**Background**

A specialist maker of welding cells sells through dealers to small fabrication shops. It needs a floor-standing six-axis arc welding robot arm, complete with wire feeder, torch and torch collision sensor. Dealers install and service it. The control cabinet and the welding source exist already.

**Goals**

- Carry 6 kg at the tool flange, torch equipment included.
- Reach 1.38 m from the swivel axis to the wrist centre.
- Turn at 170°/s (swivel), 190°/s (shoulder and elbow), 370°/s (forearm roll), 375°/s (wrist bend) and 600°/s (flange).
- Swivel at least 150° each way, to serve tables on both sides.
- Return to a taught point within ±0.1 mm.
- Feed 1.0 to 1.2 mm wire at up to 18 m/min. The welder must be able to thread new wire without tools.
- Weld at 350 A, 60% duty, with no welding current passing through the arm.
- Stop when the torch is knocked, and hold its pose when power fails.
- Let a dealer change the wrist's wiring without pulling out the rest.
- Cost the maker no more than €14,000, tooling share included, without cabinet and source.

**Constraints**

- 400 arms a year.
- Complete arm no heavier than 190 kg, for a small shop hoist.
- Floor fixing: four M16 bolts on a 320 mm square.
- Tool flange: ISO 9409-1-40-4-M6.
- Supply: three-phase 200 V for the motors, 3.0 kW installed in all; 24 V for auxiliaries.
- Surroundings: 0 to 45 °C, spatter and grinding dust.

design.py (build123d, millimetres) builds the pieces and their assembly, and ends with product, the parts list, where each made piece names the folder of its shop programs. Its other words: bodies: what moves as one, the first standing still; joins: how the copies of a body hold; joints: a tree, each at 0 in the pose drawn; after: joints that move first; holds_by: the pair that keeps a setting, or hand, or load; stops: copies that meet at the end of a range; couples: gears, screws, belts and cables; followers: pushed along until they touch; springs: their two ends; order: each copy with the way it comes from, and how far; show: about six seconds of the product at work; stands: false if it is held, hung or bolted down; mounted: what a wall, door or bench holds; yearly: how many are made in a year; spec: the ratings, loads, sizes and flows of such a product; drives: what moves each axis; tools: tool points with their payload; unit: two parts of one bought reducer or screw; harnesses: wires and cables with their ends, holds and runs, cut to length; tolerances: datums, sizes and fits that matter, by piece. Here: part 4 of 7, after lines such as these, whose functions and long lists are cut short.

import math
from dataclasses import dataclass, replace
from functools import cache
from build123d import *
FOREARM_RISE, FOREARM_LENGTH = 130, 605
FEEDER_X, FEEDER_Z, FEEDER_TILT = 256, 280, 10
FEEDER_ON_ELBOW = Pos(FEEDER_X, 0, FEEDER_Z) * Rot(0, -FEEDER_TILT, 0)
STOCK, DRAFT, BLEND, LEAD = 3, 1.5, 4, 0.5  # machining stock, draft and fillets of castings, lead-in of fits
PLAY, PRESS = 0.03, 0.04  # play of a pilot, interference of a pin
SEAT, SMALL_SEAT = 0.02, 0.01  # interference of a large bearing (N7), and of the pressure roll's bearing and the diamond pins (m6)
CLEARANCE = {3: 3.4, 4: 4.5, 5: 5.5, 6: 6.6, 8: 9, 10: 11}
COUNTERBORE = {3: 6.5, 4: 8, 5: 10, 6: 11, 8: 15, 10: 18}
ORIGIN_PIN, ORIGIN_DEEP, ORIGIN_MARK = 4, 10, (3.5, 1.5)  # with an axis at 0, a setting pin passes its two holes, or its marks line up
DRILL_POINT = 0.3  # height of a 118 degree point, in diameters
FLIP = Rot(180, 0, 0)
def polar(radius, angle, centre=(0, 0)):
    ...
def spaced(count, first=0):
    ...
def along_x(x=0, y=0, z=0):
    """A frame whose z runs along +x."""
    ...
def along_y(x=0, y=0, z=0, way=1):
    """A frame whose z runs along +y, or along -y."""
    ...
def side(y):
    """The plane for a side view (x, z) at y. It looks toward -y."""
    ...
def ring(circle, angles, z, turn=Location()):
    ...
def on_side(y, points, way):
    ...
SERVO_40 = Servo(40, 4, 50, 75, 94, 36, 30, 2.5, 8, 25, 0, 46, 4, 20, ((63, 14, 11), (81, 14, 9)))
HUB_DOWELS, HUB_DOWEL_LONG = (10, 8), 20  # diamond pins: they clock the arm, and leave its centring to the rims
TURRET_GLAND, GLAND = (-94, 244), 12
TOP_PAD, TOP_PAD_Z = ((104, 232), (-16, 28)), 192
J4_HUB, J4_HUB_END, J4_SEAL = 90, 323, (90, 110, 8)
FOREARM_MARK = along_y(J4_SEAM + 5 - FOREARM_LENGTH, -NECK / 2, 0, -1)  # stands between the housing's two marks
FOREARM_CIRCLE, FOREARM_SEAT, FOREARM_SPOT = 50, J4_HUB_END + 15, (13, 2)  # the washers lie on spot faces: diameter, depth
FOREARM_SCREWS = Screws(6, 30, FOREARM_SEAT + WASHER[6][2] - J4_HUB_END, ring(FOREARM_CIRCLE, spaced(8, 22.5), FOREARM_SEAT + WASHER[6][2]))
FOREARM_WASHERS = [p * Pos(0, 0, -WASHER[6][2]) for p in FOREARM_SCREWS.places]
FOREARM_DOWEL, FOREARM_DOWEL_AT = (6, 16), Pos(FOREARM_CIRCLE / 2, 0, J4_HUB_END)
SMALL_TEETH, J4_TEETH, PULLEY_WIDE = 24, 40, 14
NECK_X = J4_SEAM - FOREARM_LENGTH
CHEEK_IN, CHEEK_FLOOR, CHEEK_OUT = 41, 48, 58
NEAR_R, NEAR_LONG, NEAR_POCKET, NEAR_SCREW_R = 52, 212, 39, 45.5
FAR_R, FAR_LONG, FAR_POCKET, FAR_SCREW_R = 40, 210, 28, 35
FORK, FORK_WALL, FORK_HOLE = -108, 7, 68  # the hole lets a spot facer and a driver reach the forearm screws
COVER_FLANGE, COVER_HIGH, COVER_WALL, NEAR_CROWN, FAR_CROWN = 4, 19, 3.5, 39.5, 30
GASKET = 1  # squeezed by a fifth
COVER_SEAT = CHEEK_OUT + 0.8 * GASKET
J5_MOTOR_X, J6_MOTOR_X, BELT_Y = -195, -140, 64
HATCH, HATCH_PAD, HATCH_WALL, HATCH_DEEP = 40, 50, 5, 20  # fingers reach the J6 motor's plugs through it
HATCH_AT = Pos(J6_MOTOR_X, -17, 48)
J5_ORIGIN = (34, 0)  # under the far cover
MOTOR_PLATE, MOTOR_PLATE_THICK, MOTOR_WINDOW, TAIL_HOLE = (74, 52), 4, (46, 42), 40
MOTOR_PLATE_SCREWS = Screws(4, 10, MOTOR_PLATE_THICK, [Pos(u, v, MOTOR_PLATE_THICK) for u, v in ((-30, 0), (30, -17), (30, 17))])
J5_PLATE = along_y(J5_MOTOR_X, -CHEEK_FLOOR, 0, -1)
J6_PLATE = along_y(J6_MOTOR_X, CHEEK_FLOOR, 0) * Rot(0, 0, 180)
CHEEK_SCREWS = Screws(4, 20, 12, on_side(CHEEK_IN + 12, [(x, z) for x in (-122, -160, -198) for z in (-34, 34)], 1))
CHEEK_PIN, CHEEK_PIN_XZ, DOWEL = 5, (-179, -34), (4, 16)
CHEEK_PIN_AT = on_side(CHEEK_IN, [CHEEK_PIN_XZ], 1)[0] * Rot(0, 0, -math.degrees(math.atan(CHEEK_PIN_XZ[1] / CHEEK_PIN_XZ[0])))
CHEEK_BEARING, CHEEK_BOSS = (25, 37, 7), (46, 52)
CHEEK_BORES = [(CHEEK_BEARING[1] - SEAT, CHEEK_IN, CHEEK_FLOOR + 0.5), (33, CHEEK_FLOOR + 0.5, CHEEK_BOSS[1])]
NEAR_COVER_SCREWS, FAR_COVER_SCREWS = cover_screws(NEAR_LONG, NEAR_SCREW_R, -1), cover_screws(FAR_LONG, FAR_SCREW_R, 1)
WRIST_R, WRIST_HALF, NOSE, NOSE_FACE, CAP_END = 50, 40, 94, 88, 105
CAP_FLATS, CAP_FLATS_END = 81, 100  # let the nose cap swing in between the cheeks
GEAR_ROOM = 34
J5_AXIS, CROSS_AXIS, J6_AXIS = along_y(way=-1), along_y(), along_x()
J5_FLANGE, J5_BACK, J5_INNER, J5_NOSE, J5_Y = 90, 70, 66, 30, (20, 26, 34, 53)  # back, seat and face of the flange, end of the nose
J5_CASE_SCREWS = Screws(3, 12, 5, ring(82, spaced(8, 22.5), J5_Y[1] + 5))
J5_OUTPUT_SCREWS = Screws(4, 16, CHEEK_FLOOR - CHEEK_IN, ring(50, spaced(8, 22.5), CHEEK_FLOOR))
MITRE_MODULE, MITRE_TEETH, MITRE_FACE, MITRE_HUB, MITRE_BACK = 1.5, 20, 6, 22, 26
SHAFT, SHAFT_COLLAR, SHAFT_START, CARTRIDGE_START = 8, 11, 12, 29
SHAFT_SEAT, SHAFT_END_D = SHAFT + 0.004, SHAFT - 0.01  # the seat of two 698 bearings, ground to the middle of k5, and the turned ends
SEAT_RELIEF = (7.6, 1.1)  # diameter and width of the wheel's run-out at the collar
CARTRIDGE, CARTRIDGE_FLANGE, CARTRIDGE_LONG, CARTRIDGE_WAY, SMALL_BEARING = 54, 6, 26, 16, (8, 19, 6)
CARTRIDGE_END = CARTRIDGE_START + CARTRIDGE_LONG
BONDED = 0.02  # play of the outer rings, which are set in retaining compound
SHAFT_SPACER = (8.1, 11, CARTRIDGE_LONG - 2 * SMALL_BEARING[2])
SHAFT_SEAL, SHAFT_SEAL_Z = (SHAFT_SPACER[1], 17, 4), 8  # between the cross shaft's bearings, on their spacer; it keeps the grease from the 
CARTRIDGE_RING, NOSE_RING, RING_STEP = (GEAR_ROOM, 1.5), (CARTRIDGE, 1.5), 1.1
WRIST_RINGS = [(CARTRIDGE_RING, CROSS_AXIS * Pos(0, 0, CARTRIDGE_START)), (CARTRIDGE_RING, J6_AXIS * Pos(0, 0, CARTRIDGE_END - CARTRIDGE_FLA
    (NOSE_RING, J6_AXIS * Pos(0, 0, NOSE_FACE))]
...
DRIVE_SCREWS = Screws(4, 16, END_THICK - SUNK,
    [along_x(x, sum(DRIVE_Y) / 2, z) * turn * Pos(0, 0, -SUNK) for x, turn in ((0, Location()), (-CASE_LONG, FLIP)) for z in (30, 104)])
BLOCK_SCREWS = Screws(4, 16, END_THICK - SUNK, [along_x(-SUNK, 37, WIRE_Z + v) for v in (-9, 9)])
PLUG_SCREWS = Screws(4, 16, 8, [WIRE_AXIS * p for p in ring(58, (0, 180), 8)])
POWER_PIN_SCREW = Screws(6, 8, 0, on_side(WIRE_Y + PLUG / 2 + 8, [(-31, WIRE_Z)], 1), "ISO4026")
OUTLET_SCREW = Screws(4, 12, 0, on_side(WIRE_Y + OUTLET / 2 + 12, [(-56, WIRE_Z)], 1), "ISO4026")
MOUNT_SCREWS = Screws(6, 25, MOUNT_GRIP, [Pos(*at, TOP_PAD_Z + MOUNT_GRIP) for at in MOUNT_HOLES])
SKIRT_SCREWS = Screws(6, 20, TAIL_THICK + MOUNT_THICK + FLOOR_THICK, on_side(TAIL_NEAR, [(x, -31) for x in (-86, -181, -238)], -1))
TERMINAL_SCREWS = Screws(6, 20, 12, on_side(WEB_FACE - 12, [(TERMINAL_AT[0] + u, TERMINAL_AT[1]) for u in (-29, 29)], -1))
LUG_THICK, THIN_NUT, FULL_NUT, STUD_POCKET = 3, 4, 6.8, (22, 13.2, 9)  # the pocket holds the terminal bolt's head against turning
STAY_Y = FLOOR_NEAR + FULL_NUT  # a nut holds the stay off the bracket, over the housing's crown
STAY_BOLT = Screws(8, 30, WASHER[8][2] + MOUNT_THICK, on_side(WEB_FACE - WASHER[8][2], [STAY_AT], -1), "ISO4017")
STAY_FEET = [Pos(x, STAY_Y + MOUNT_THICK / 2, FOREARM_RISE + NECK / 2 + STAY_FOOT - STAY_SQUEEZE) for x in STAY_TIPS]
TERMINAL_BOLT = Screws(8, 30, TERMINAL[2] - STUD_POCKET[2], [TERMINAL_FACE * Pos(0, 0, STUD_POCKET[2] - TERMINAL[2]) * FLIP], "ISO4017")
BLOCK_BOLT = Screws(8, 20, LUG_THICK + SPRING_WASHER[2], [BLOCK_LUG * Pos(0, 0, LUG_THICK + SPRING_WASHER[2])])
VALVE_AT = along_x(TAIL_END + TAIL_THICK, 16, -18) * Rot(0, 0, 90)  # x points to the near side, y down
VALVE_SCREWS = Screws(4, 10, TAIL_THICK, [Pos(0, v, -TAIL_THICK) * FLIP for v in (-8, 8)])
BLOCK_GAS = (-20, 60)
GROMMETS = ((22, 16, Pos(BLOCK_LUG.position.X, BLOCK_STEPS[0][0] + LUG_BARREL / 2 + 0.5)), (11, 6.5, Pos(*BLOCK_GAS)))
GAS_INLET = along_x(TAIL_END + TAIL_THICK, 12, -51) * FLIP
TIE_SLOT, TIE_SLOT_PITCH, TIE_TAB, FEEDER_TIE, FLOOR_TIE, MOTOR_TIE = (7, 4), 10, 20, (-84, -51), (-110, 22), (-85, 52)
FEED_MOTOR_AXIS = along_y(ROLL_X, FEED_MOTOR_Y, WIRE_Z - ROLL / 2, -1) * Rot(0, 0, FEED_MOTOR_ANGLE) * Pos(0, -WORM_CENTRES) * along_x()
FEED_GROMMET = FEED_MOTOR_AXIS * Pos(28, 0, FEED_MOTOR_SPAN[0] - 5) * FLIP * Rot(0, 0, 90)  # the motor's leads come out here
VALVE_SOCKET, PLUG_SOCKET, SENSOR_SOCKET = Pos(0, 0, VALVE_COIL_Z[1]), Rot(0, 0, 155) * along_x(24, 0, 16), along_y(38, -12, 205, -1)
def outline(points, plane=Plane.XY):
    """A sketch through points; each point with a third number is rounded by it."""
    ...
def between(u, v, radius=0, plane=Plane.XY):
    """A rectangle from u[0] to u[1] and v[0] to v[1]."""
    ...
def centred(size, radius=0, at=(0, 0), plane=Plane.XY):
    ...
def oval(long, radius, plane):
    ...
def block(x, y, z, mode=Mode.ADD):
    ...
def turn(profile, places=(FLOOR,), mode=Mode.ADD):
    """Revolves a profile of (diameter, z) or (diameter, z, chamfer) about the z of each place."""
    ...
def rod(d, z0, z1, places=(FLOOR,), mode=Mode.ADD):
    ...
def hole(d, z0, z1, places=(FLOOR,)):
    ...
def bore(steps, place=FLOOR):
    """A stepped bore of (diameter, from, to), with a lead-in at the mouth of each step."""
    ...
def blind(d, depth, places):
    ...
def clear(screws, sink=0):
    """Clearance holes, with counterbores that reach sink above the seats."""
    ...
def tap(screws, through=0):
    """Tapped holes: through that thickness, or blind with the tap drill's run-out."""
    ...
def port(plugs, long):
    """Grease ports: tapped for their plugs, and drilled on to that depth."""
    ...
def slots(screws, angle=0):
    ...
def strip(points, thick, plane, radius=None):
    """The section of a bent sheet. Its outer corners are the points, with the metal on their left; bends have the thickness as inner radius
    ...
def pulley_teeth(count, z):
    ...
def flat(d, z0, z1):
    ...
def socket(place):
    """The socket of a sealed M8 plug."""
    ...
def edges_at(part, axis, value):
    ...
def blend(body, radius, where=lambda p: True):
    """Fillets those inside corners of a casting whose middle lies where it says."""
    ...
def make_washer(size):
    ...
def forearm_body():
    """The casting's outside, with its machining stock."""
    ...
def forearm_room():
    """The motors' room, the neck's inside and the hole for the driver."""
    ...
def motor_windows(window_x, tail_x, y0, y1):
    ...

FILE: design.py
def make_forearm():
    with BuildPart() as forearm:
        add(forearm_body())
        add(forearm_room(), mode=Mode.SUBTRACT)
        block((NECK_X - 10, NECK_X), (-80, 80), (-80, 80), Mode.SUBTRACT)
        extrude(oval(NEAR_LONG, NEAR_R + 3, side(-CHEEK_OUT)), 10, mode=Mode.SUBTRACT)
        extrude(oval(FAR_LONG, FAR_R + 2, side(CHEEK_IN)), -30, mode=Mode.SUBTRACT)
        block((FORK + 3, 80), (-CHEEK_IN, 0), (-80, 80), Mode.SUBTRACT)
        extrude(oval(NEAR_LONG, NEAR_POCKET, side(-CHEEK_FLOOR)), 20, mode=Mode.SUBTRACT)
        motor_windows(J5_MOTOR_X, J6_MOTOR_X, -CHEEK_FLOOR, -CHEEK_IN + 2)
        bore([(J4_HUB + PLAY, NECK_X, J4_HUB_END - FOREARM_LENGTH)], along_x())
        bore([(J5_NOSE, CHEEK_IN, CHEEK_FLOOR)], J5_AXIS)
        neck = along_x(-FOREARM_LENGTH)
        clear(FOREARM_SCREWS.on(neck))
        hole(FOREARM_SPOT[0], 0, FOREARM_SPOT[1], [neck * p for p in FOREARM_WASHERS])
        blind(FOREARM_DOWEL[0] + 0.02, FOREARM_DOWEL[1] / 2 + 2, [neck * FOREARM_DOWEL_AT * FLIP])
        clear(J5_OUTPUT_SCREWS.on(J5_AXIS))
        tap(NEAR_COVER_SCREWS)
        tap(CHEEK_SCREWS)
        tap(MOTOR_PLATE_SCREWS.on(J5_PLATE), 18)
        blind(CHEEK_PIN, HUB_DOWEL_LONG / 2 + 1, [CHEEK_PIN_AT])
        hole(HATCH_PAD + 3, 0, 10, [HATCH_AT])
        bore([(HATCH, 0, -HATCH_DEEP)], HATCH_AT)
        blind(*ORIGIN_MARK, [FOREARM_MARK])
    return forearm.part


def cheek_floor(y):
    """The deeper part of the belt's room, short of the bearing's boss."""
    with BuildSketch(side(y)) as sketch:
        add(oval(FAR_LONG, FAR_POCKET, Plane.XY))
        with Locations((CHEEK_BOSS[0], 0)):
            Rectangle(3 * CHEEK_BOSS[0], 100, mode=Mode.SUBTRACT)
        fillet(sketch.vertices().group_by(Axis.X)[-1], 8)
    return sketch.sketch


def make_far_cheek():
    with BuildPart() as cheek:
        extrude(oval(FAR_LONG, FAR_R, side(CHEEK_OUT)), CHEEK_OUT - CHEEK_IN)
        extrude(oval(FAR_LONG, FAR_POCKET, side(CHEEK_OUT)), CHEEK_OUT - CHEEK_BOSS[1], mode=Mode.SUBTRACT)
        extrude(cheek_floor(CHEEK_BOSS[1]), CHEEK_BOSS[1] - CHEEK_FLOOR, mode=Mode.SUBTRACT)
        motor_windows(J6_MOTOR_X, J5_MOTOR_X, CHEEK_IN, CHEEK_FLOOR)
        bore(CHEEK_BORES, CROSS_AXIS)
        clear(CHEEK_SCREWS, 6)
        tap(FAR_COVER_SCREWS)
        tap(MOTOR_PLATE_SCREWS.on(J6_PLATE), CHEEK_FLOOR - CHEEK_IN)
        blind(CHEEK_PIN, HUB_DOWEL_LONG / 2 + 2, [CHEEK_PIN_AT * FLIP])
        hole(ORIGIN_PIN, 0, CHEEK_OUT - CHEEK_IN, on_side(CHEEK_IN, [J5_ORIGIN], 1))
    return cheek.part


def cover_body(long, radius, crown, way):
    """An oval belt cover's outside, with its machining stock."""
    seat, flange, top = COVER_SEAT - STOCK / 2, COVER_SEAT + COVER_FLANGE, COVER_SEAT + COVER_HIGH
    with BuildPart() as body:
        extrude(oval(long, radius, side(way * seat)), -way * (flange - seat), taper=3)
        extrude(oval(long, crown, side(way * flange)), -way * (top - flange), taper=3)
        fillet(edges_at(body, Axis.Y, way * top), 5)
        for corner, size in ((radius, 1.5), (crown, 2)):
            fillet(edges_at(body, Axis.Y, way * flange).filter_by(lambda e: abs(abs((e @ 0).Z) - corner) < 0.6), size)
    return body.part


def cover_room(long, crown, way):
    seat, roof = COVER_SEAT - STOCK / 2, COVER_SEAT + COVER_HIGH - COVER_WALL
    with BuildPart() as room:
        extrude(oval(long, crown - COVER_WALL, side(way * seat)), -way * (roof - seat), taper=3)
        fillet(edges_at(room, Axis.Y, way * roof), 2.5)
    return room.part


def belt_cover(long, radius, crown, way, screws):
    with BuildPart() as cover:
        add(cover_body(long, radius, crown, way))
        add(cover_room(long, crown, way), mode=Mode.SUBTRACT)
        block((-300, 100), (0, way * COVER_SEAT), (-100, 100), Mode.SUBTRACT)
        clear(screws)
    return cover.part


def make_near_cover():
    return belt_cover(NEAR_LONG, NEAR_R, NEAR_CROWN, -1, NEAR_COVER_SCREWS)


def make_far_cover():
    return belt_cover(FAR_LONG, FAR_R, FAR_CROWN, 1, FAR_COVER_SCREWS)


def gasket(long, radius, pocket, way, screws):
    with BuildPart() as sheet:
        extrude(oval(long, radius - 0.5, side(way * CHEEK_OUT)), -way * GASKET)
        extrude(oval(long, pocket, side(way * CHEEK_OUT)), -way * GASKET, mode=Mode.SUBTRACT)
        clear(screws)
    return sheet.part


def make_near_gasket():
    return gasket(NEAR_LONG, NEAR_R, NEAR_POCKET, -1, NEAR_COVER_SCREWS)


def make_far_gasket():
    return gasket(FAR_LONG, FAR_R, FAR_POCKET, 1, FAR_COVER_SCREWS)


@cache
def make_motor_plate():
    with BuildPart() as plate:
        extrude(centred(MOTOR_PLATE, 6), MOTOR_PLATE_THICK)
        hole(SERVO_40.pilot + 0.2, 0, MOTOR_PLATE_THICK)
        tap(SERVO_40.screws(8), MOTOR_PLATE_THICK)
        slots(MOTOR_PLATE_SCREWS)
    return plate.part


@cache
def make_wrist_pulley():
    half = PULLEY_WIDE / 2
    with BuildPart() as pulley:
        extrude(pulley_teeth(SMALL_TEETH, -half), PULLEY_WIDE)
        rod(SHAFT_COLLAR, CARTRIDGE_END - BELT_Y, -half)
        bore([(SHAFT, CARTRIDGE_END - BELT_Y, half)])
        tap(replace(PULLEY_SCREW, grip=-4), through=17)
    return pulley.part


def make_blanking_plug(d, wall):
    with BuildPart() as plug:
        turn([(0, 1.5), (d + 6, 1.5, 0.5), (d + 6, 0), (d + 0.4, 0), (d + 0.4, -wall, 1), (d - 5, -wall), (d - 5, -1), (0, -1)])
    return plug.part


# ================================================================ wrist
@cache
def wrist_casting():
    with BuildPart() as body:
        half = WRIST_HALF + STOCK + 1
        turn([(0, -60), (2 * WRIST_R - 3.2, -60), (2 * WRIST_R, 0), (2 * WRIST_R - 3.2, 60), (0, 60)], [CROSS_AXIS])
        turn([(0, 0), (NOSE, 0), (NOSE, NOSE_FACE + STOCK), (0, NOSE_FACE + STOCK)], [J6_AXIS])
        blend(body, 6)
        block((-100, 100), (-half, half), (-100, 100), Mode.INTERSECT)
    return body.part


def make_wrist_body():
    with BuildPart() as wrist:
        add(wrist_casting())
        block((-100, NOSE_FACE), (-WRIST_HALF, WRIST_HALF), (-100, 100), Mode.INTERSECT)
        bore(WRIST_J5_BORES, J5_AXIS)
        bore(WRIST_CROSS_BORES, CROSS_AXIS)
        bore(WRIST_J6_BORES, J6_AXIS)
        for size, (_, place) in zip(RING_STEPS, WRIST_RINGS):
            hole(size, -RING_STEP, 0, [place])
        for screws in (J5_CASE_SCREWS.on(J5_AXIS), CROSS_CARTRIDGE_SCREWS, J6_CARTRIDGE_SCREWS, J6_CASE_SCREWS.on(J6_AXIS)):
            tap(screws)
        port(WRIST_PLUGS, WRIST_R - GEAR_ROOM / 2 + 1)
        blind(ORIGIN_PIN, ORIGIN_DEEP, on_side(WRIST_HALF, [J5_ORIGIN], 1))
    return wrist.part


@cache
def make_cartridge():
    _, outside, wide = SMALL_BEARING
    seat, spigot, step, seal_end = outside + BONDED, CHEEK_BEARING[0], CHEEK_IN - CARTRIDGE_START, SHAFT_SEAL_Z + SHAFT_SEAL[2]
    with BuildPart() as cartridge:
        turn([(seat, 0, 0.3), (CARTRIDGE - PLAY, 0, LEAD), (CARTRIDGE - PLAY, CARTRIDGE_FLANGE, LEAD), (spigot + 3, CARTRIDGE_FLANGE), (spigot + 3, step),
            (spigot, step), (spigot, CARTRIDGE_LONG, LEAD),
              (seat, CARTRIDGE_LONG, 0.3), (seat, CARTRIDGE_LONG - wide), (CARTRIDGE_WAY, CARTRIDGE_LONG - wide), (CARTRIDGE_WAY, seal_end),
            (SHAFT_SEAL[1], seal_end), (SHAFT_SEAL[1], wide, 0.3), (seat, wide)])
        hole(CLEARANCE[4], 0, CARTRIDGE_FLANGE, CARTRIDGE_HOLES)
    return cartridge.part


@cache
def make_shaft_spacer():
    inside, outside, long = SHAFT_SPACER
    with BuildPart() as spacer:
        turn([(inside, 0), (outside, 0, LEAD), (outside, long, LEAD), (inside, long)])
    return spacer.part


def make_shaft_seal():
    d, outside, wide = SHAFT_SEAL
    with BuildPart() as seal:
        turn([(outside, 0), (outside, wide), (d + 1, wide), (d + 1, 2), (d, 1), (d + 1, 0.3), (d + 2.4, 0.3), (d + 2.4, wide - 1), (outside - 2, wide - 1),
            (outside - 2, 0)])
    return seal.part


def mitre_shaft(end, flat_from):
    relief, relief_end = SEAT_RELIEF[0], CARTRIDGE_START + SEAT_RELIEF[1]
    with BuildPart() as shaft:
        turn([(0, SHAFT_START), (SHAFT_END_D, SHAFT_START, LEAD), (SHAFT_END_D, MITRE_BACK), (SHAFT_COLLAR, MITRE_BACK), (SHAFT_COLLAR, CARTRIDGE_START),
            (relief, CARTRIDGE_START), (relief, relief_end), (SHAFT_SEAT, relief_end), (SHAFT_SEAT, CARTRIDGE_END),
              (SHAFT_END_D, CARTRIDGE_END + 1), (SHAFT_END_D, end, LEAD), (0, end)])
        flat(SHAFT, SHAFT_START, MITRE_FLAT_END)
        flat(SHAFT, flat_from, end)
    return shaft.part


def make_cross_shaft():
    return mitre_shaft(CROSS_SHAFT_END, CROSS_SHAFT_FLAT)


def make_j6_shaft():
    return mitre_shaft(J6_SHAFT_END, J6_SHAFT_FLAT)


def make_nose_cap():
    with BuildPart() as cap:
        turn([(J6_FLANGE + PLAY, NOSE_FACE + 0.2, LEAD), (NOSE, NOSE_FACE + 0.2, 0.3), (NOSE, CAP_END, 1), (J6_BODY + 1, CAP_END), (J6_BODY + 1, J6_X[1]),
            (J6_FLANGE + PLAY, J6_X[1])])
        for way in (-1, 1):
            block((-NOSE, NOSE), (way * CAP_FLATS / 2, way * NOSE), (NOSE_FACE, CAP_FLATS_END), Mode.SUBTRACT)
        clear(replace(J6_CASE_SCREWS, grip=CAP_END - J6_X[1]))
        blind(*ORIGIN_MARK, [CAP_MARK])
    return cap.part


def make_tool_flange():
    back = J6_X[3]
    with BuildPart() as flange:
        turn([(0, back - 3), (FLANGE_SPIGOT - PLAY, back - 3, LEAD), (FLANGE_SPIGOT - PLAY, back), (FLANGE, back, LEAD),
            (FLANGE, FLANGE_FACE - FLANGE_RIM_LONG, LEAD), (FLANGE_RIM, FLANGE_FACE - FLANGE_RIM_LONG), (FLANGE_RIM, FLANGE_FACE, LEAD),
            (FLANGE_RECESS, FLANGE_FACE, LEAD), (FLANGE_RECESS, FLANGE_FACE - FLANGE_RECESS_DEEP), (0, FLANGE_FACE - FLANGE_RECESS_DEEP)])
        clear(FLANGE_SCREWS, 10)
        tap(SENSOR_SCREWS)
        blind(FLANGE_PIN, 9, [FLANGE_DOWEL * Pos(0, 0, 7)])
        blind(J6_DOWEL[0], J6_DOWEL[1] / 2 + 1, [J6_DOWEL_AT * FLIP])
        blind(*ORIGIN_MARK, [FLANGE_MARK])
    return flange.part


# ================================================================ collision sensor and torch
def flange_holes(d, z0, z1):
    hole(d, z0, z1, ring(FLANGE_CIRCLE, spaced(4, 45), 0))
    hole(FLANGE_PIN + 0.1, z0, z1, [Pos(FLANGE_CIRCLE / 2, 0)])


def make_insulating_disc():
    with BuildPart() as insulator:
        turn([(0, FLANGE_FACE - 4), (FLANGE_RECESS - 0.05, FLANGE_FACE - 4, LEAD), (FLANGE_RECESS - 0.05, FLANGE_FACE), (ADAPTER - 1, FLANGE_FACE),
            (ADAPTER - 1, DISC_END),
              (FLANGE_RECESS - 0.05, DISC_END), (FLANGE_RECESS - 0.05, DISC_END + 4, LEAD), (0, DISC_END + 4)])
        flange_holes(CLEARANCE[6], FLANGE_FACE, DISC_END)
    return insulator.part


def make_sensor_adapter():
    with BuildPart() as adapter:
        turn([(FLANGE_RECESS, DISC_END, LEAD), (ADAPTER, DISC_END, LEAD), (ADAPTER, ADAPTER_END, LEAD), (FLANGE_RECESS, ADAPTER_END, LEAD)])
        flange_holes(ADAPTER_HOLE, DISC_END, ADAPTER_END)
    return adapter.part


def make_collision_sensor():
    half = SENSOR_BODY / 2
    with BuildPart() as sensor:
        turn([(0, ADAPTER_END - 4), (FLANGE_RECESS - PLAY, ADAPTER_END - 4, LEAD), (FLANGE_RECESS - PLAY, ADAPTER_END), (SENSOR_RING, ADAPTER_END, 1),
            (SENSOR_RING, SENSOR_RING_END, 1), (0, SENSOR_RING_END)])
        with BuildSketch(Plane.XY.offset(SENSOR_RING_END)):
            RegularPolygon(half, 6, major_radius=False, rotation=30)
        extrude(amount=SENSOR_END - SENSOR_RING_END)
        turn([(0, SENSOR_END), (SENSOR_BODY - 2, SENSOR_END), (SENSOR_BODY - 2, SENSOR_END + 6, 2), (SENSOR_NOSE + 6, SENSOR_END + 10),
            (SENSOR_NOSE, SENSOR_END + 13), (SENSOR_NOSE, SENSOR_NOSE_END), (0, SENSOR_NOSE_END)])
        turn([(0, SENSOR_END), (4.5, SENSOR_END), (4.5, SENSOR_END + 2, 0.6), (0, SENSOR_END + 2)], ring(SENSOR_BODY + 3, spaced(6, 30), 0))  # its lid's screws
        extrude(between((half - 2, 46), (-12, 12), 3, Plane.XY.offset(182)), 42)  # switch housing
        block((-half - 4, -half), (-9, 9), (176, 204))  # reset lever
        socket(SENSOR_SOCKET)
        clear(SENSOR_SCREWS, 12)
        hole(FLANGE_PIN + 0.05, 0, FLANGE_DOWEL_LONG + 1, [FLANGE_DOWEL])
        tap(BRACKET_SCREW.on(J6_AXIS.inverse()))
        hole(DOWEL[0], 0, DOWEL[1] / 2, [J6_AXIS.inverse() * BRACKET_DOWEL])
    return sensor.part


def bracket_side():
    return outline([(*p, 8) if k in (2, 3, 7, 8, 9) else p for k, p in enumerate(BRACKET_SIDE)], side(0))


def make_torch_bracket():
    with BuildPart() as bracket:
        extrude(bracket_side(), CLAMP_WIDE / 2, both=True)
        for way in (-1, 1):
            waist = [(-20, BRACKET_FOOT), (BRACKET_FOOT_END, BRACKET_FOOT), (BRACKET_FOOT_END + BRACKET_BEVEL, BRACKET_WIDE), (BRACKET_WAIST_END, BRACKET_WIDE),
                (BRACKET_WAIST_END, 2 * CLAMP_WIDE), (-20, 2 * CLAMP_WIDE)]
            extrude(outline([(z, way * wide / 2) for z, wide in waist], Plane(along_x(200))), 150, mode=Mode.SUBTRACT)
        blind(*CRADLE_SPOT, CRADLE_SPOTS)
        hole(TORCH_GRIP, *CLAMP_X, [TORCH_AXIS])
        clear(BRACKET_SCREW, 5)
        blind(DOWEL[0], DOWEL[1] / 2 + 2, [BRACKET_DOWEL * Pos(0, 0, DOWEL[1] / 2) * FLIP])
        blind(TORCH_DOWEL[0], TORCH_DOWEL[1] / 2 + 3, [TORCH_DOWEL_AT * Pos(0, 0, 1)])
        tap(TORCH_SCREWS)
    return bracket.part


def clamp_recesses():
    """Open to the sides, for the screws' heads."""
    with BuildSketch(Plane.XY.offset(TORCH_SCREW_SEAT)) as recesses:
        with Locations(*[(x, way * (TORCH_SCREW_Y + 10)) for x in TORCH_SCREW_X for way in (-1, 1)]):
            SlotCenterToCenter(20, COUNTERBORE[TORCH_SCREWS.m], rotation=90)
    return recesses.sketch


def make_torch_clamp():
    half = CLAMP_WIDE / 2
    with BuildPart() as clamp:
        extrude(outline([(TORCH_Z + CLAMP_GAP / 2, -half), (CLAMP_TOP, -half, 6), (CLAMP_TOP, half, 6), (TORCH_Z + CLAMP_GAP / 2, half)],
            Plane(along_x(CLAMP_X[0]))), CLAMP_X[1] - CLAMP_X[0])
        hole(TORCH_GRIP, *CLAMP_X, [TORCH_AXIS])
        extrude(clamp_recesses(), CLAMP_TOP - TORCH_SCREW_SEAT, mode=Mode.SUBTRACT)
        clear(TORCH_SCREWS)
    return clamp.part


def make_torch_body():
    """The torch end of the bought torch cable: sleeve, clamped barrel and neck socket."""
    a, b = CLAMP_X
    with BuildPart() as torch:
        turn([(4, TORCH_TAIL), (29, TORCH_TAIL, 1), (31, 243), (37, 258), (37, a - 1), (TORCH_GRIP, a - 1), (TORCH_GRIP, b + 1), (37, b + 1), (36, b + 8),
            (32, b + 10), (31, TORCH_FRONT, 2), (NECK_FOOT, TORCH_FRONT, 1), (NECK_FOOT, NECK_FOOT_START), (4, NECK_FOOT_START)])
        turn([(0, -5), (NECK_FOOT, -5), (NECK_RELIEF, -3.5), (NECK_RELIEF, 3.5), (NECK_FOOT, 5), (0, 5)], [Pos(0, 0, NECK_SCREW_X)], Mode.SUBTRACT)
        tap(replace(NECK_SCREW.on(TORCH_AXIS.inverse()), grip=-2), through=10)
        hole(NECK_PIN[0] + 0.02, -NECK_PIN[1] / 2 - 1, 0, [NECK_PIN_AT])
        hole(TORCH_DOWEL[0] + 0.02, -1, TORCH_DOWEL[1] / 2 + 1, [TORCH_AXIS.inverse() * TORCH_DOWEL_AT])
    return torch.part


def neck_tube(outside, inside, start, past):
    """A tube along the swan neck, from x = start to so far past the neck's end."""
    with BuildPart() as tube:
        with BuildLine(Plane.XZ) as path:
            FilletPolyline((start, TORCH_Z), (NECK_CORNER, TORCH_Z), polar(NECK_LEG + past, -NECK_ANGLE, (NECK_CORNER, TORCH_Z)), radius=NECK_RADIUS)
        with BuildSketch(Plane(TORCH_AXIS).offset(start)):
            Circle(outside / 2)
            Circle(inside / 2, mode=Mode.SUBTRACT)
        sweep(path=path.line)
    return tube.part


def make_torch_neck():
    end = HOLDER_Z[0]
    with BuildPart() as neck:
        add(neck_tube(NECK_TUBE, NECK_BORE, NECK_START, end))
        hole(HOLDER_THREAD, end - NECK_TAPPED, end + 1, [TIP_AXIS])
        blind(HOLDER_THREAD - FINE_PITCH, NECK_DRILLED, [TIP_AXIS * Pos(0, 0, end)])
    return neck.part


def make_neck_foot():
    d, socket_d, (a, b) = NECK_FOOT - PLAY, NECK_TUBE + BRAZE_GAP, NECK_GROOVE_X
    with BuildPart() as foot:
        turn([(NECK_BORE, NECK_FOOT_START), (d, NECK_FOOT_START, 0.3), (d, a), (NECK_GROOVE, a), (NECK_GROOVE, b), (d, b), (d, TORCH_FRONT),
            (socket_d, TORCH_FRONT, 0.3), (socket_d, NECK_START), (NECK_BORE, NECK_START)])
        blind(NECK_PIN[0], NECK_PIN[1] / 2 + 1, [NECK_PIN_AT * FLIP])
        turn([(0, 0), (NECK_DIMPLE, 0), (2, 1 - NECK_DIMPLE / 2), (2, -3), (0, -3 - 2 * DRILL_POINT)], [along_y(0, NECK_FOOT / 2, NECK_SCREW_X + NECK_DRAW)],
            Mode.SUBTRACT)
    return foot.part


def make_neck_sleeve():
    return neck_tube(NECK_SLEEVE, NECK_TUBE, TORCH_FRONT, HOLDER_Z[0])


def make_neck_liner():
    """Leads the wire into the contact tip. Its nipple sits in the neck's foot, and lets the gas past by a slot and two flats."""
    start = NECK_FOOT_START
    with BuildPart() as liner:
        rod(NECK_BORE - 0.1, start, start + 8, [TORCH_AXIS])
        block((start, start + 8), (-2.5, 2.5), (0, 2 * TORCH_Z), Mode.INTERSECT)
        block((start, start + 2), (-3, 3), (TORCH_Z - 2, TORCH_Z + 2), Mode.SUBTRACT)
        turn([(0, 2), (4, 2), (LINER[1], 6), (LINER[1], 8), (0, 8)], [TORCH_AXIS * Pos(0, 0, start)], Mode.SUBTRACT)
        add(neck_tube(*LINER, start + 8, LINER_END))
    return liner.part


def threaded_end(d, shoulder, end):
    """The profile of a fine outside thread, from its relief on."""
    under, way = RELIEF[0], math.copysign(1, end - shoulder)
    start = shoulder + way * RELIEF[1]
    return [(d - under, shoulder), (d - under, start), (d, start), (d, end - way * 0.75), (d - 1.5, end)]


def spanner_flats(across, z0, z1):
    for way in (-1, 1):
        block((-across, across), (way * across / 2, way * across), (z0, z1), Mode.SUBTRACT)


def make_tip_holder():
    """A wear part: it screws into the neck, and passes the current through its collar."""
    back, collar, seat, end = HOLDER_Z
    with BuildPart() as holder:
        turn([(HOLDER_BORE, back - HOLDER_SHANK), *threaded_end(HOLDER_THREAD, back, back - HOLDER_SHANK)[::-1], (NOZZLE - 1, back, 0.3), (NOZZLE - 1, collar),
            *threaded_end(HOLDER_THREAD, collar, seat), (HOLDER_NOSE, end, LEAD), (6, end), (6, end - 9), (5, end - 9), (5, GAS_HOLE_Z + 2),
            (HOLDER_BORE, GAS_HOLE_Z + 2)])
        hole(GAS_HOLE, -8, 8, [along_x(z=GAS_HOLE_Z), along_y(z=GAS_HOLE_Z)])
        spanner_flats(HOLDER_FLATS, back, collar)
    return holder.part


def make_nozzle_insulator():
    _, a, b, _ = HOLDER_Z
    with BuildPart() as insulator:
        turn([(HOLDER_THREAD, a), (NOZZLE, a), (NOZZLE, NOZZLE_Z[0]), *threaded_end(NOZZLE_THREAD, NOZZLE_Z[0], b), (HOLDER_THREAD, b)])
        spanner_flats(HOLDER_FLATS, a, NOZZLE_Z[0])
    return insulator.part


def make_spatter_guard():
    """A ceramic ring that the nozzle traps in front of the insulator."""
    return make_washer((HOLDER_NOSE + 0.2, NOZZLE_THREAD - FINE_PITCH - 0.2, NOZZLE_DRILLED - HOLDER_Z[2] - 0.2))


def make_nozzle():
    (a, b), core = NOZZLE_Z, NOZZLE_THREAD - FINE_PITCH
    with BuildPart() as nozzle:
        turn([(NOZZLE_THREAD, a), (NOZZLE + 1, a, 0.3), (NOZZLE + 1, a + 32), (NOZZLE, a + 34), (NOZZLE - 1, b, 0.3), (16, b), (16, NOZZLE_DRILLED),
            (core, NOZZLE_DRILLED),
              (core, NOZZLE_TAPPED), (NOZZLE_THREAD, NOZZLE_TAPPED)])
    return nozzle.part


def make_contact_tip():
    end, seat = HOLDER_Z[3], LINER[0] + 0.1
    with BuildPart() as tip:
        turn([(seat, end - 8), (6, end - 8, LEAD), (6, end), (8, end), (8, TIP_END - 8), (4, TIP_END), (1.3, TIP_END), (1.3, LINER_END + 1), (2, LINER_END),
            (seat, LINER_END)])
    return tip.part


# ================================================================ wire feeder
def in_elbow(x, z, *radius):
    p = (FEEDER_ON_ELBOW * Pos(x, 0, z)).position
    return p.X, p.Z, *radius

def make_feeder_bracket():
    """In the elbow's frame."""
    (back, front), drop = FLOOR_SKIRT
    (heel, rear), (fore, toe) = MOUNT_FEET
    (x, z), ear, rise = STAY_AT, STAY_HUB / 2, MOUNT_Z + 2 * MOUNT_THICK
    under_rail = lambda at: (at, in_elbow(0, drop)[1] + (at - in_elbow(0, drop)[0]) * math.tan(math.radians(FEEDER_TILT)), 5)
    web = [in_elbow(back, RAIL_TOP, 6), in_elbow(back, drop, 6), under_rail(heel - 12), (heel, rise), (rear, rise), under_rail(rear), under_rail(fore), (fore, rise),
        (toe, rise), (x + ear, rise, 8), (x + ear, z + ear, 8), (fore + 22, z + ear + 5, 20), in_elbow(front, drop + 12, 10), in_elbow(front, RAIL_TOP, 6)]
    with BuildPart() as bracket:
        for x0, x1 in MOUNT_FEET:
            extrude(strip([(WEB_FACE, rise + 1), (WEB_FACE, MOUNT_Z), (MOUNT_TOE, MOUNT_Z)], MOUNT_THICK, Plane.YZ.offset(x0)), x1 - x0)
        extrude(outline(web, side(FLOOR_NEAR)), MOUNT_THICK)
        extrude(centred(MOUNT_WINDOW[0], 3, MOUNT_WINDOW[1], side(FLOOR_NEAR)), MOUNT_THICK, mode=Mode.SUBTRACT)
        hole(MOUNT_BUSH[0] + 0.2, MOUNT_Z, MOUNT_Z + MOUNT_THICK, MOUNT_HOLES)
        clear(SKIRT_SCREWS.on(FEEDER_ON_ELBOW))
        clear(STAY_BOLT)
    return bracket.part


def make_feeder_stay():
    """In the elbow's frame."""
    (x, z), hub, half, foot = STAY_AT, STAY_HUB / 2, STAY_TIP / 2, STAY_FEET[0].position.Z
    cuff = foot + STAY_FOOT_HIGH - STAY_FOOT + 0.5
    tips = [[(tip - half, cuff), (tip - half, foot), (tip + half, foot), (tip + half, cuff + 1.5, 2)] for tip in STAY_TIPS]
    fork = [(x - hub, z + hub, 9), (x - hub, z - hub + 1, 7), STAY_SHORT[1], *tips[0], (*STAY_SHORT[0], 4), (x + hub - 4, z - hub + 3, 1), (x + hub - 2, z - 4, 2),
        (*STAY_LONG[1], 4), *tips[1], (*STAY_LONG[0], 8), (x + hub, z + 5, 5), (x + hub - 4, z + hub, 5)]
    with BuildPart() as stay:
        extrude(outline(fork, side(STAY_Y)), -MOUNT_THICK)
        hole(CLEARANCE[STAY_BOLT.m], 0, MOUNT_THICK, on_side(STAY_Y, [STAY_AT], 1))
    return stay.part


def make_stay_foot():
    """A cap; the stay's tip ends on z = 0."""
    with BuildPart() as foot:
        extrude(centred((STAY_TIP + 2 * STAY_FOOT, MOUNT_THICK + 2 * STAY_FOOT), STAY_FOOT, plane=Plane.XY.offset(-STAY_FOOT)), STAY_FOOT_HIGH)
        extrude(centred((STAY_TIP, MOUNT_THICK)), STAY_FOOT_HIGH, mode=Mode.SUBTRACT)
    return foot.part


def make_feeder_isolator():
    """In the elbow's frame."""
    with BuildPart() as isolator:
        extrude(between(*((a - ISOLATOR_RIM, b + ISOLATOR_RIM) for a, b in TOP_PAD), 4, Plane.XY.offset(TOP_PAD_Z)), ISOLATOR)
        clear(MOUNT_SCREWS)
    return isolator.part


def tie_slots(place, thick):
    """For a cable that runs along x."""
    for way in (-1, 1):
        extrude(centred(TIE_SLOT, 1, (0, way * TIE_SLOT_PITCH / 2), Plane(place)), thick, mode=Mode.SUBTRACT)


def make_feeder_floor():
    t, ((x0, x1), drop) = FLOOR_THICK, FLOOR_SKIRT
    with BuildPart() as floor:
        extrude(between((-CASE_LONG, 0), CASE_Y), -t)
        extrude(strip([(CASE_Y[0], 0), (FLOOR_NEAR, 0), (FLOOR_NEAR, drop)], t, Plane.YZ.offset(x0), FLOOR_BEND), x1 - x0)
        for size, _, place in GROMMETS:
            hole(size, -t, 0, [place])
        for at in (FLOOR_TIE, MOTOR_TIE):
            tie_slots(Pos(*at), -t)
        tap(HINGE_FLOOR_SCREWS, t)
        clear(FLOOR_SCREWS)
        clear(SKIRT_SCREWS)
    return floor.part


def make_feeder_tail():
    t, bend = TAIL_THICK, TAIL_THICK + TAIL_BEND
    (notch_x, notch_z), (strip_x, strip_z), low, drop = TAIL_NOTCH, TAIL_STRIP, TERMINAL_AT[1] - TERMINAL[1] / 2, FLOOR_SKIRT[1]
    back, eave, edge = TAIL_END + bend + t, TAIL_ROOF - bend - 1, TAIL_NEAR + bend + t / 2
    (tab_x, tab_z), tab = FEEDER_TIE, TIE_TAB / 2
    flank = [(back, eave), (back, notch_z, 2), (notch_x, notch_z, 2), (notch_x, low, 3), (FLOOR_SKIRT[0][0], low, 10), (FLOOR_SKIRT[0][0] + 24, drop, 10),
        (tab_x - tab, drop, 3), (tab_x - tab, tab_z - tab, 3), (tab_x + tab, tab_z - tab, 3), (tab_x + tab, drop, 3),
        (strip_x, drop, 2), (strip_x, strip_z, 2), (TAIL_FRONT, strip_z, 5), (TAIL_FRONT, eave)]
    with BuildPart() as tail:
        extrude(strip([(TAIL_FAR, TAIL_ROOF), (TAIL_NEAR, TAIL_ROOF), (TAIL_NEAR, eave)], t, Plane.YZ.offset(back), TAIL_BEND), TAIL_FRONT - back)
        extrude(outline(flank, side(WEB_FACE)), t)
        extrude(strip([(back, TAIL_ROOF), (TAIL_END, TAIL_ROOF), (TAIL_END, TAIL_DROP)], t, side(TAIL_FAR), TAIL_BEND), TAIL_FAR - edge)
        tie_slots(along_y(FEEDER_TIE[0], WEB_FACE, FEEDER_TIE[1], -1), t)
        for screws in (SKIRT_SCREWS, TERMINAL_SCREWS, VALVE_SCREWS.on(VALVE_AT)):
            clear(screws)
        hole(GLAND + 0.3, 0, t, [GAS_INLET])
    return tail.part


def end_plate(x0):
    y0, y1, top = CASE_Y[0] + CASE_SHEET, CASE_Y[1] - CASE_SHEET, CASE_HIGH - CASE_SHEET - 0.5
    extrude(outline([(y0, 0), (y1, 0), (y1, top, 3), (y0, top, 3)], Plane.YZ.offset(x0)), END_THICK)
    clear(DRIVE_SCREWS, SUNK)
    tap(CASE_SCREWS)
    tap(FLOOR_SCREWS)


def make_feeder_front():
    with BuildPart() as front:
        end_plate(-END_THICK)
        hole(PLUG + 1, -END_THICK, 0, [WIRE_AXIS])
        clear(BLOCK_SCREWS, SUNK)
        tap(PLUG_SCREWS, END_THICK)
    return front.part


def latch_pocket():
    return between(*LATCH_POCKET[:2], 2.5, Plane.YZ.offset(END_THICK - CASE_LONG))


def make_feeder_back():
    with BuildPart() as back:
        end_plate(-CASE_LONG)
        bore([(GUIDE + 0.1, -CASE_LONG, END_THICK - CASE_LONG)], WIRE_AXIS)
        extrude(latch_pocket(), -LATCH_POCKET[2], mode=Mode.SUBTRACT)
    return back.part


def make_feeder_cover():
    near = CASE_Y[0]
    with BuildPart() as cover:
        extrude(strip([(DOOR_EDGE - DOOR_GAP, CASE_HIGH), (near, CASE_HIGH), (near, DOOR_GAP)], CASE_SHEET, Plane.YZ), -CASE_LONG)
        extrude(between(CASE_WINDOW[0], (-10, CASE_WINDOW[1]), 5, side(near)), -CASE_SHEET, mode=Mode.SUBTRACT)
        clear(CASE_SCREWS)
    return cover.part


def latch_body(z0, z1, play=0, mode=Mode.ADD):
    """A thread with two flats, in the latch's frame."""
    d, flats = (size + play for size in LATCH_BODY)
    with BuildSketch(Plane(LATCH_AT).offset(z0)) as body:
        Circle(d / 2)
        Rectangle(flats, 2 * d, mode=Mode.INTERSECT)
    extrude(body.sketch, z1 - z0, mode=mode)


def make_feeder_door():
    far, (x, y), notch = CASE_Y[1], STUD_AT, KNOB_SKIRT / 2 + 2
    with BuildPart() as door:
        extrude(strip([(far, DOOR_GAP), (far, CASE_HIGH), (DOOR_EDGE, CASE_HIGH)], CASE_SHEET, Plane.YZ), -CASE_LONG)
        extrude(between((x - notch, x + notch), (0, y + notch), 8, Plane.XY.offset(CASE_HIGH)), -CASE_SHEET, mode=Mode.SUBTRACT)
        latch_body(-CASE_SHEET, 0, 0.2, Mode.SUBTRACT)
        clear(HINGE_DOOR_SCREWS)
    return door.part


def make_hinge_leaf(on_door):
    """Each leaf of the piano hinge has every other knuckle; the floor's holds the pin."""
    (y, z), axis, off = HINGE_YZ, [along_x(0, *HINGE_YZ)], KNUCKLE / 2 + 0.5
    face = (CASE_Y[1], CASE_Y[1] + HINGE_THICK) if on_door else (-FLOOR_THICK - HINGE_THICK, -FLOOR_THICK)
    across = lambda start, end: (face, (z + start, z + end)) if on_door else ((y - end, y - start), face)
    with BuildPart() as leaf:
        block(HINGE_X, *across(off, HINGE_LEAF))
        for x in range(HINGE_X[0] + on_door * KNUCKLE_LONG, HINGE_X[1], 2 * KNUCKLE_LONG):
            block((x + 0.2, x + KNUCKLE_LONG - 0.2), *across(0, off))
            rod(KNUCKLE, x + 0.2, x + KNUCKLE_LONG - 0.2, axis)
        if on_door:
            hole(HINGE_PIN + 0.1, *HINGE_X, axis)
        else:
            rod(HINGE_PIN, *HINGE_X, axis)
        clear(HINGE_DOOR_SCREWS if on_door else HINGE_FLOOR_SCREWS)
    return leaf.part


def make_latch_housing():
    with BuildPart() as housing:
        latch_body(LATCH_CAM_Z[1] + 0.1, 0)
        turn([(0, 0), (20, 0), (20, 3, 1), (0, 3)], [LATCH_AT])
        hole(LATCH_SPINDLE + 0.1, LATCH_CAM_Z[1], 3, [LATCH_AT])
    return housing.part


def make_latch_wing():
    with BuildPart() as wing:
        turn([(0, LATCH_CAM_Z[0]), (LATCH_SPINDLE - 2, LATCH_CAM_Z[0]), (LATCH_SPINDLE - 2, LATCH_CAM_Z[1]), (LATCH_SPINDLE, LATCH_CAM_Z[1]), (LATCH_SPINDLE, 3.1),
            (16, 3.1), (16, 7, 1), (0, 7)])
        extrude(between((-15, 15), (6, 19), 4, side(0)), 2.5, both=True)
    return wing.part


def make_latch_cam():
    (reach, wide), (z0, z1) = LATCH_CAM, LATCH_CAM_Z
    with BuildPart() as cam:
        extrude(between((-reach, wide / 2), (-wide / 2, wide / 2), 5, Plane.XY.offset(z0)), z1 - z0)
        hole(LATCH_SPINDLE - 2, z0, z1)
    return cam.part


def make_grommet(size, inside):
    with BuildPart() as grommet:
        turn([(inside, 2, 0.5), (size + 4, 2, 0.5), (size + 4, 0), (size, 0), (size, -FLOOR_THICK), (size + 1.6, -FLOOR_THICK), (size - 1, -FLOOR_THICK - 2),
            (inside, -FLOOR_THICK - 2, 0.5)])
    return grommet.part


def make_drive_plate():
    with BuildPart() as plate:
        block((END_THICK - CASE_LONG, -END_THICK), DRIVE_Y, DRIVE_Z)
        bore([(GEARBOX_PILOT, *DRIVE_Y)], ROLL_AXIS)
        clear(GEARBOX_SCREWS)
        tap(DRIVE_SCREWS)
        tap(DRIVE_PLUGS, DRIVE_Y[1] - DRIVE_Y[0])
        bore([(PIN_SHANK, *DRIVE_Y[::-1])], along_y(LEVER_PIVOT[0], 0, LEVER_PIVOT[1]))
    return plate.part


def make_feed_gearbox():
    start = FEED_MOTOR_SPAN[0]
    with BuildPart() as gearbox:
        turn([(0, DRIVE_Y[0] + 4), (GEARBOX_PILOT, DRIVE_Y[0] + 4, LEAD), (GEARBOX_PILOT, DRIVE_Y[0]), (88, DRIVE_Y[0]), (88, 8, 2), (56, 6), (56, -6),
            (72, -12), (72, -46, 2), (30, -48), (0, -48)], [ROLL_AXIS])
        turn([(71, -42.5), (73, -42.5), (73, -42), (71, -42)], [ROLL_AXIS], Mode.SUBTRACT)  # the lid's seam
        rod(12, -46, -14, [ROLL_AXIS * p for p in ring(72, (27, 99, 171, 315), 0)])
        extrude(outline([polar(r, a) + (2,) for r, a in ((50, 250), (43, 322), (30, 322), (36, 250))], Plane(ROLL_AXIS).offset(-47)), 20)  # the worm's flange
        lid_screws = [ROLL_AXIS * p for p in (*ring(72, (27, 99, 171, 315), 0), *ring(86, (258,), 0))]
        rod(7, -49, -46, lid_screws)
        hole(3, -49, -47.5, lid_screws)
        turn([(0, -34), (26, -34, 3), (30, start - 14), (FEED_MOTOR - 8, start - 6), (FEED_MOTOR + 1, start - 5), (FEED_MOTOR + 1, start), (0, start)],
            [FEED_MOTOR_AXIS])
        hole(ROLL_SHOULDER + 0.1, -30, DRIVE_Y[0] + 4, [ROLL_AXIS])
        hole(48.2, -30, -20, [ROLL_AXIS])
        hole(40, start - 4, start, [FEED_MOTOR_AXIS])
        turn([(0, -2), (10, -2), (10, 1), (8, 3), (0, 3)], [FEED_GROMMET])
        tap(GEARBOX_SCREWS)
    return gearbox.part


def make_feed_motor():
    start, end = FEED_MOTOR_SPAN
    with BuildPart() as motor:
        turn([(0, start - 4), (40, start - 4), (40, start), (FEED_MOTOR, start), (FEED_MOTOR, end - 6), (FEED_MOTOR - 1, end - 6), (FEED_MOTOR - 1, end, 3),
            (22, end), (20, end + 3), (0, end + 3)], [FEED_MOTOR_AXIS])
    return motor.part


def make_feed_shaft():
    with BuildPart() as shaft:
        turn([(0, -29.9), (48, -29.9), (48, -20.1), (ROLL_SHOULDER, -20.1), (ROLL_SHOULDER, ROLL_SEAT), (ROLL_SHAFT, ROLL_SEAT),
            (ROLL_SHAFT, ROLL_SHAFT_END, LEAD), (0, ROLL_SHAFT_END)])
        hole(ROLL_PIN[0], -ROLL_SHAFT, ROLL_SHAFT, [ROLL_PIN_AT])
    return shaft.part


def make_roll_hub():
    a, b = ROLL_FACES
    with BuildPart() as hub:
        turn([(0, ROLL_SEAT), (ROLL_HUB, ROLL_SEAT, LEAD), (ROLL_HUB, a, LEAD), (ROLL_SPIGOT - PLAY, a), (ROLL_SPIGOT - PLAY, b, LEAD), (0, b)])
        blind(ROLL_SHAFT, ROLL_SHAFT_END + 2 - ROLL_SEAT, [Pos(0, 0, ROLL_SEAT) * FLIP])
        hole(ROLL_PIN[0], -ROLL_HUB, ROLL_HUB, [ROLL_PIN_AT])
        tap(ROLL_SCREWS, a - ROLL_SEAT)
    return hub.part


def make_feed_roll():
    a, b = ROLL_FACES
    mouth, floor, deep = ROLL_GROOVE
    groove = [(ROLL, WIRE_Y - mouth / 2), (ROLL - 2 * deep, WIRE_Y - floor / 2), (ROLL - 2 * deep, WIRE_Y + floor / 2), (ROLL, WIRE_Y + mouth / 2)]
    with BuildPart() as roll:
        turn([(ROLL_SPIGOT, a, LEAD), (ROLL, a, LEAD), *groove, (ROLL, b, LEAD), (ROLL_SPIGOT, b, LEAD)])
        clear(ROLL_SCREWS)
    return roll.part


def arm_notch():
    """Takes the shoe's sleeve; it is open toward the door."""
    half = (SHOE_SLEEVE + NOTCH_PLAY) / 2
    return between((STUD_AT[0] - half, STUD_AT[0] + half), (LEVER_Z[0] - 10, LEVER_Z[1] + 10), plane=side(STUD_AT[1] - half))


def make_pressure_arm():
    (px, pz), (rx, rz), (z0, z1) = LEVER_PIVOT, PRESSURE_AT, LEVER_Z
    with BuildPart() as arm:
        extrude(outline([(px - 10, pz + 10, 8), (px - 10, pz - 10, 8), (rx - 18, pz - 10, 8), (rx - 10, rz - 10, 8), (rx + 10, rz - 10, 8), (rx + 24, z0, 8),
            (LEVER_END, z0, 3), (LEVER_END, z1, 3), (rx + 30, z1, 8), (rx, pz + 10, 8)], side(LEVER_Y[1])), LEVER_Y[1] - LEVER_Y[0])
        bore([(PIN + PLAY, *LEVER_Y)], along_y(px, 0, pz))
        bore([(PIN_SHANK, LEVER_Y[1], ROLL_PIN_END)], along_y(rx, 0, rz))
        blind(PIN_SHANK, LEVER_Y[1] - ROLL_PIN_END + 1, [along_y(rx, LEVER_Y[1], rz)])
        extrude(arm_notch(), LEVER_Y[0] - LEVER_Y[1], mode=Mode.SUBTRACT)
    return arm.part


def make_pivot_pin():
    with BuildPart() as pin:
        turn([(0, DRIVE_Y[0]), (PIN_SHANK + PRESS, DRIVE_Y[0], LEAD), (PIN_SHANK + PRESS, DRIVE_Y[1]), (PIN - 0.02, DRIVE_Y[1], 0.3), (PIN - 0.02, LEVER_Y[1] + 0.2),
              (PIN_HEAD, LEVER_Y[1] + 0.2), (PIN_HEAD, LEVER_Y[1] + 3, LEAD), (0, LEVER_Y[1] + 3)])
    return pin.part


def make_roll_pin():
    seat, head = PRESSURE_BEARING[0] + SMALL_SEAT, WIRE_Y + PRESSURE_BEARING[2] / 2
    with BuildPart() as pin:
        turn([(0, ROLL_PIN_END), (PIN_SHANK + PRESS, ROLL_PIN_END, LEAD), (PIN_SHANK + PRESS, LEVER_Y[1]), (seat, LEVER_Y[1], 0.3), (seat, head), (PIN_HEAD, head),
            (PIN_HEAD, head + 3, LEAD), (0, head + 3)])
    return pin.part


def eye_slot():
    half = (STUD_EYE[1] + NOTCH_PLAY) / 2
    return between((STUD_AT[0] - half, STUD_AT[0] + half), (BLOCK_Y[0] - 10, BLOCK_Y[1] + 10), plane=Plane.XY.offset(STUD_Z - STUD_EYE[0] / 2 - 0.5))


def make_power_block():
    under = BLOCK_STEPS[0][1]
    with BuildPart() as power:
        block(BLOCK_X, BLOCK_Y, BLOCK_Z)
        for (y, z), end in zip(BLOCK_STEPS, BLOCK_Z):
            block(BLOCK_X, (y, BLOCK_Y[1]), (z, end), Mode.SUBTRACT)
        bore([(PLUG, BLOCK_X[1], BLOCK_X[1] - PLUG_DEEP)], WIRE_AXIS)
        bore([(OUTLET, BLOCK_X[0], BLOCK_X[1] - PLUG_DEEP)], WIRE_AXIS)
        blind(STUD_PIN[0], STUD_PIN[1] + 1, [along_x(BLOCK_X[0], STUD_AT[1], STUD_Z) * FLIP])
        extrude(eye_slot(), 2 * STUD_EYE[0], mode=Mode.SUBTRACT)
        tap(BLOCK_SCREWS)
        tap(BLOCK_BOLT, BLOCK_STEPS[0][0] - BLOCK_Y[0])
        tap(POWER_PIN_SCREW, through=10)
        tap(replace(OUTLET_SCREW, grip=-2), through=16)
        hole(5, under, under + 7, [Pos(*BLOCK_GAS)])
        blind(4.2, WIRE_Z - under - 3, [Pos(*BLOCK_GAS, under) * FLIP])
    return power.part


def make_eye_bolt():
    eye, wide = STUD_EYE
    with BuildPart() as bolt:
        rod(eye, -wide / 2, wide / 2, [along_x()])
        turn([(0, 0), (STUD, 0), (STUD, STUD_LONG, 0.6), (0, STUD_LONG)])
        hole(STUD_PIN[0] + 0.05, -wide, wide, [along_x()])
    return bolt.part


def make_pressure_shoe():
    """Its chamfer rides up on the arm as the tensioner is swung in; swung out, its sleeve rests on the eye."""
    foot, seat = STUD_Z + STUD_EYE[0] / 2 + SHOE_DROP, LEVER_Z[1]
    with BuildPart() as shoe:
        turn([(STUD + 0.2, foot), (SHOE_SLEEVE, foot), (SHOE_SLEEVE, seat), (SHOE, seat, 2), (SHOE, SPRING_SEAT), (STUD + 0.2, SPRING_SEAT)])
    return shoe.part


def make_inlet_guide():
    back, end, seat = -CASE_LONG - 22, INLET_SHANK - CASE_LONG, GUIDE_TUBE_X[0]
    with BuildPart() as guide:
        turn([(3, back, 1), (14, back, LEAD), (14, -CASE_LONG), (GUIDE, -CASE_LONG), (GUIDE, end, 1), (GUIDE_TUBE - PRESS, end, LEAD), (GUIDE_TUBE - PRESS, seat),
            (3, seat)])
    return guide.part


def make_guide_tube():
    with BuildPart() as tube:
        rod(GUIDE_TUBE, *GUIDE_TUBE_X)
        hole(GUIDE_TUBE - 2 * GUIDE_TUBE_WALL, *GUIDE_TUBE_X)
    return tube.part


def make_outlet_guide():
    nose, end, (small, large) = ROLL_X + 22, BLOCK_X[0] + OUTLET_SEAT, OUTLET_BORE
    with BuildPart() as guide:
        turn([(small, nose + (OUTLET_FUNNEL - small) / 2), (OUTLET_FUNNEL, nose), (OUTLET_FUNNEL + 1.5, nose), (OUTLET + 2, nose + 14),
            (OUTLET + 2, BLOCK_X[0]), (OUTLET - PLAY, BLOCK_X[0]), (OUTLET - PLAY, end, LEAD), (large, end), (large, nose + OUTLET_NOSE),
            (small, nose + OUTLET_NOSE)])
    return guide.part


def make_pressure_knob():
    foot, grip, top = KNOB_Z
    with BuildPart() as knob:
        turn([(0, foot), (SPRING[0] + 0.6, foot), (SPRING[0] + 0.6, KNOB_SKIRT_END), (KNOB_SKIRT, KNOB_SKIRT_END, LEAD), (KNOB_SKIRT, grip),
            (KNOB, grip, 1), (KNOB, top, 1.5), (0, top)])
        hole(3, grip, top, ring(KNOB + 1, spaced(12), 0))
        tap(KNOB_THREAD)
    return knob.part


def make_pressure_spring():
    outside, wire = SPRING
    with BuildPart() as spring:
        turn([(outside - 2 * wire, 0), (outside, 0), (outside, KNOB_Z[0] - SPRING_SEAT), (outside - 2 * wire, KNOB_Z[0] - SPRING_SEAT)])
    return spring.part


def make_terminal_block():
    face = TAIL_NEAR
    with BuildPart() as terminal:
        extrude(centred(TERMINAL[:2], 3, TERMINAL_AT, side(face)), TERMINAL[2])
        clear(TERMINAL_SCREWS, 9)
        extrude(centred(STUD_POCKET[:2], 3, TERMINAL_AT, side(face)), STUD_POCKET[2], mode=Mode.SUBTRACT)
        clear(TERMINAL_BOLT)
    return terminal.part
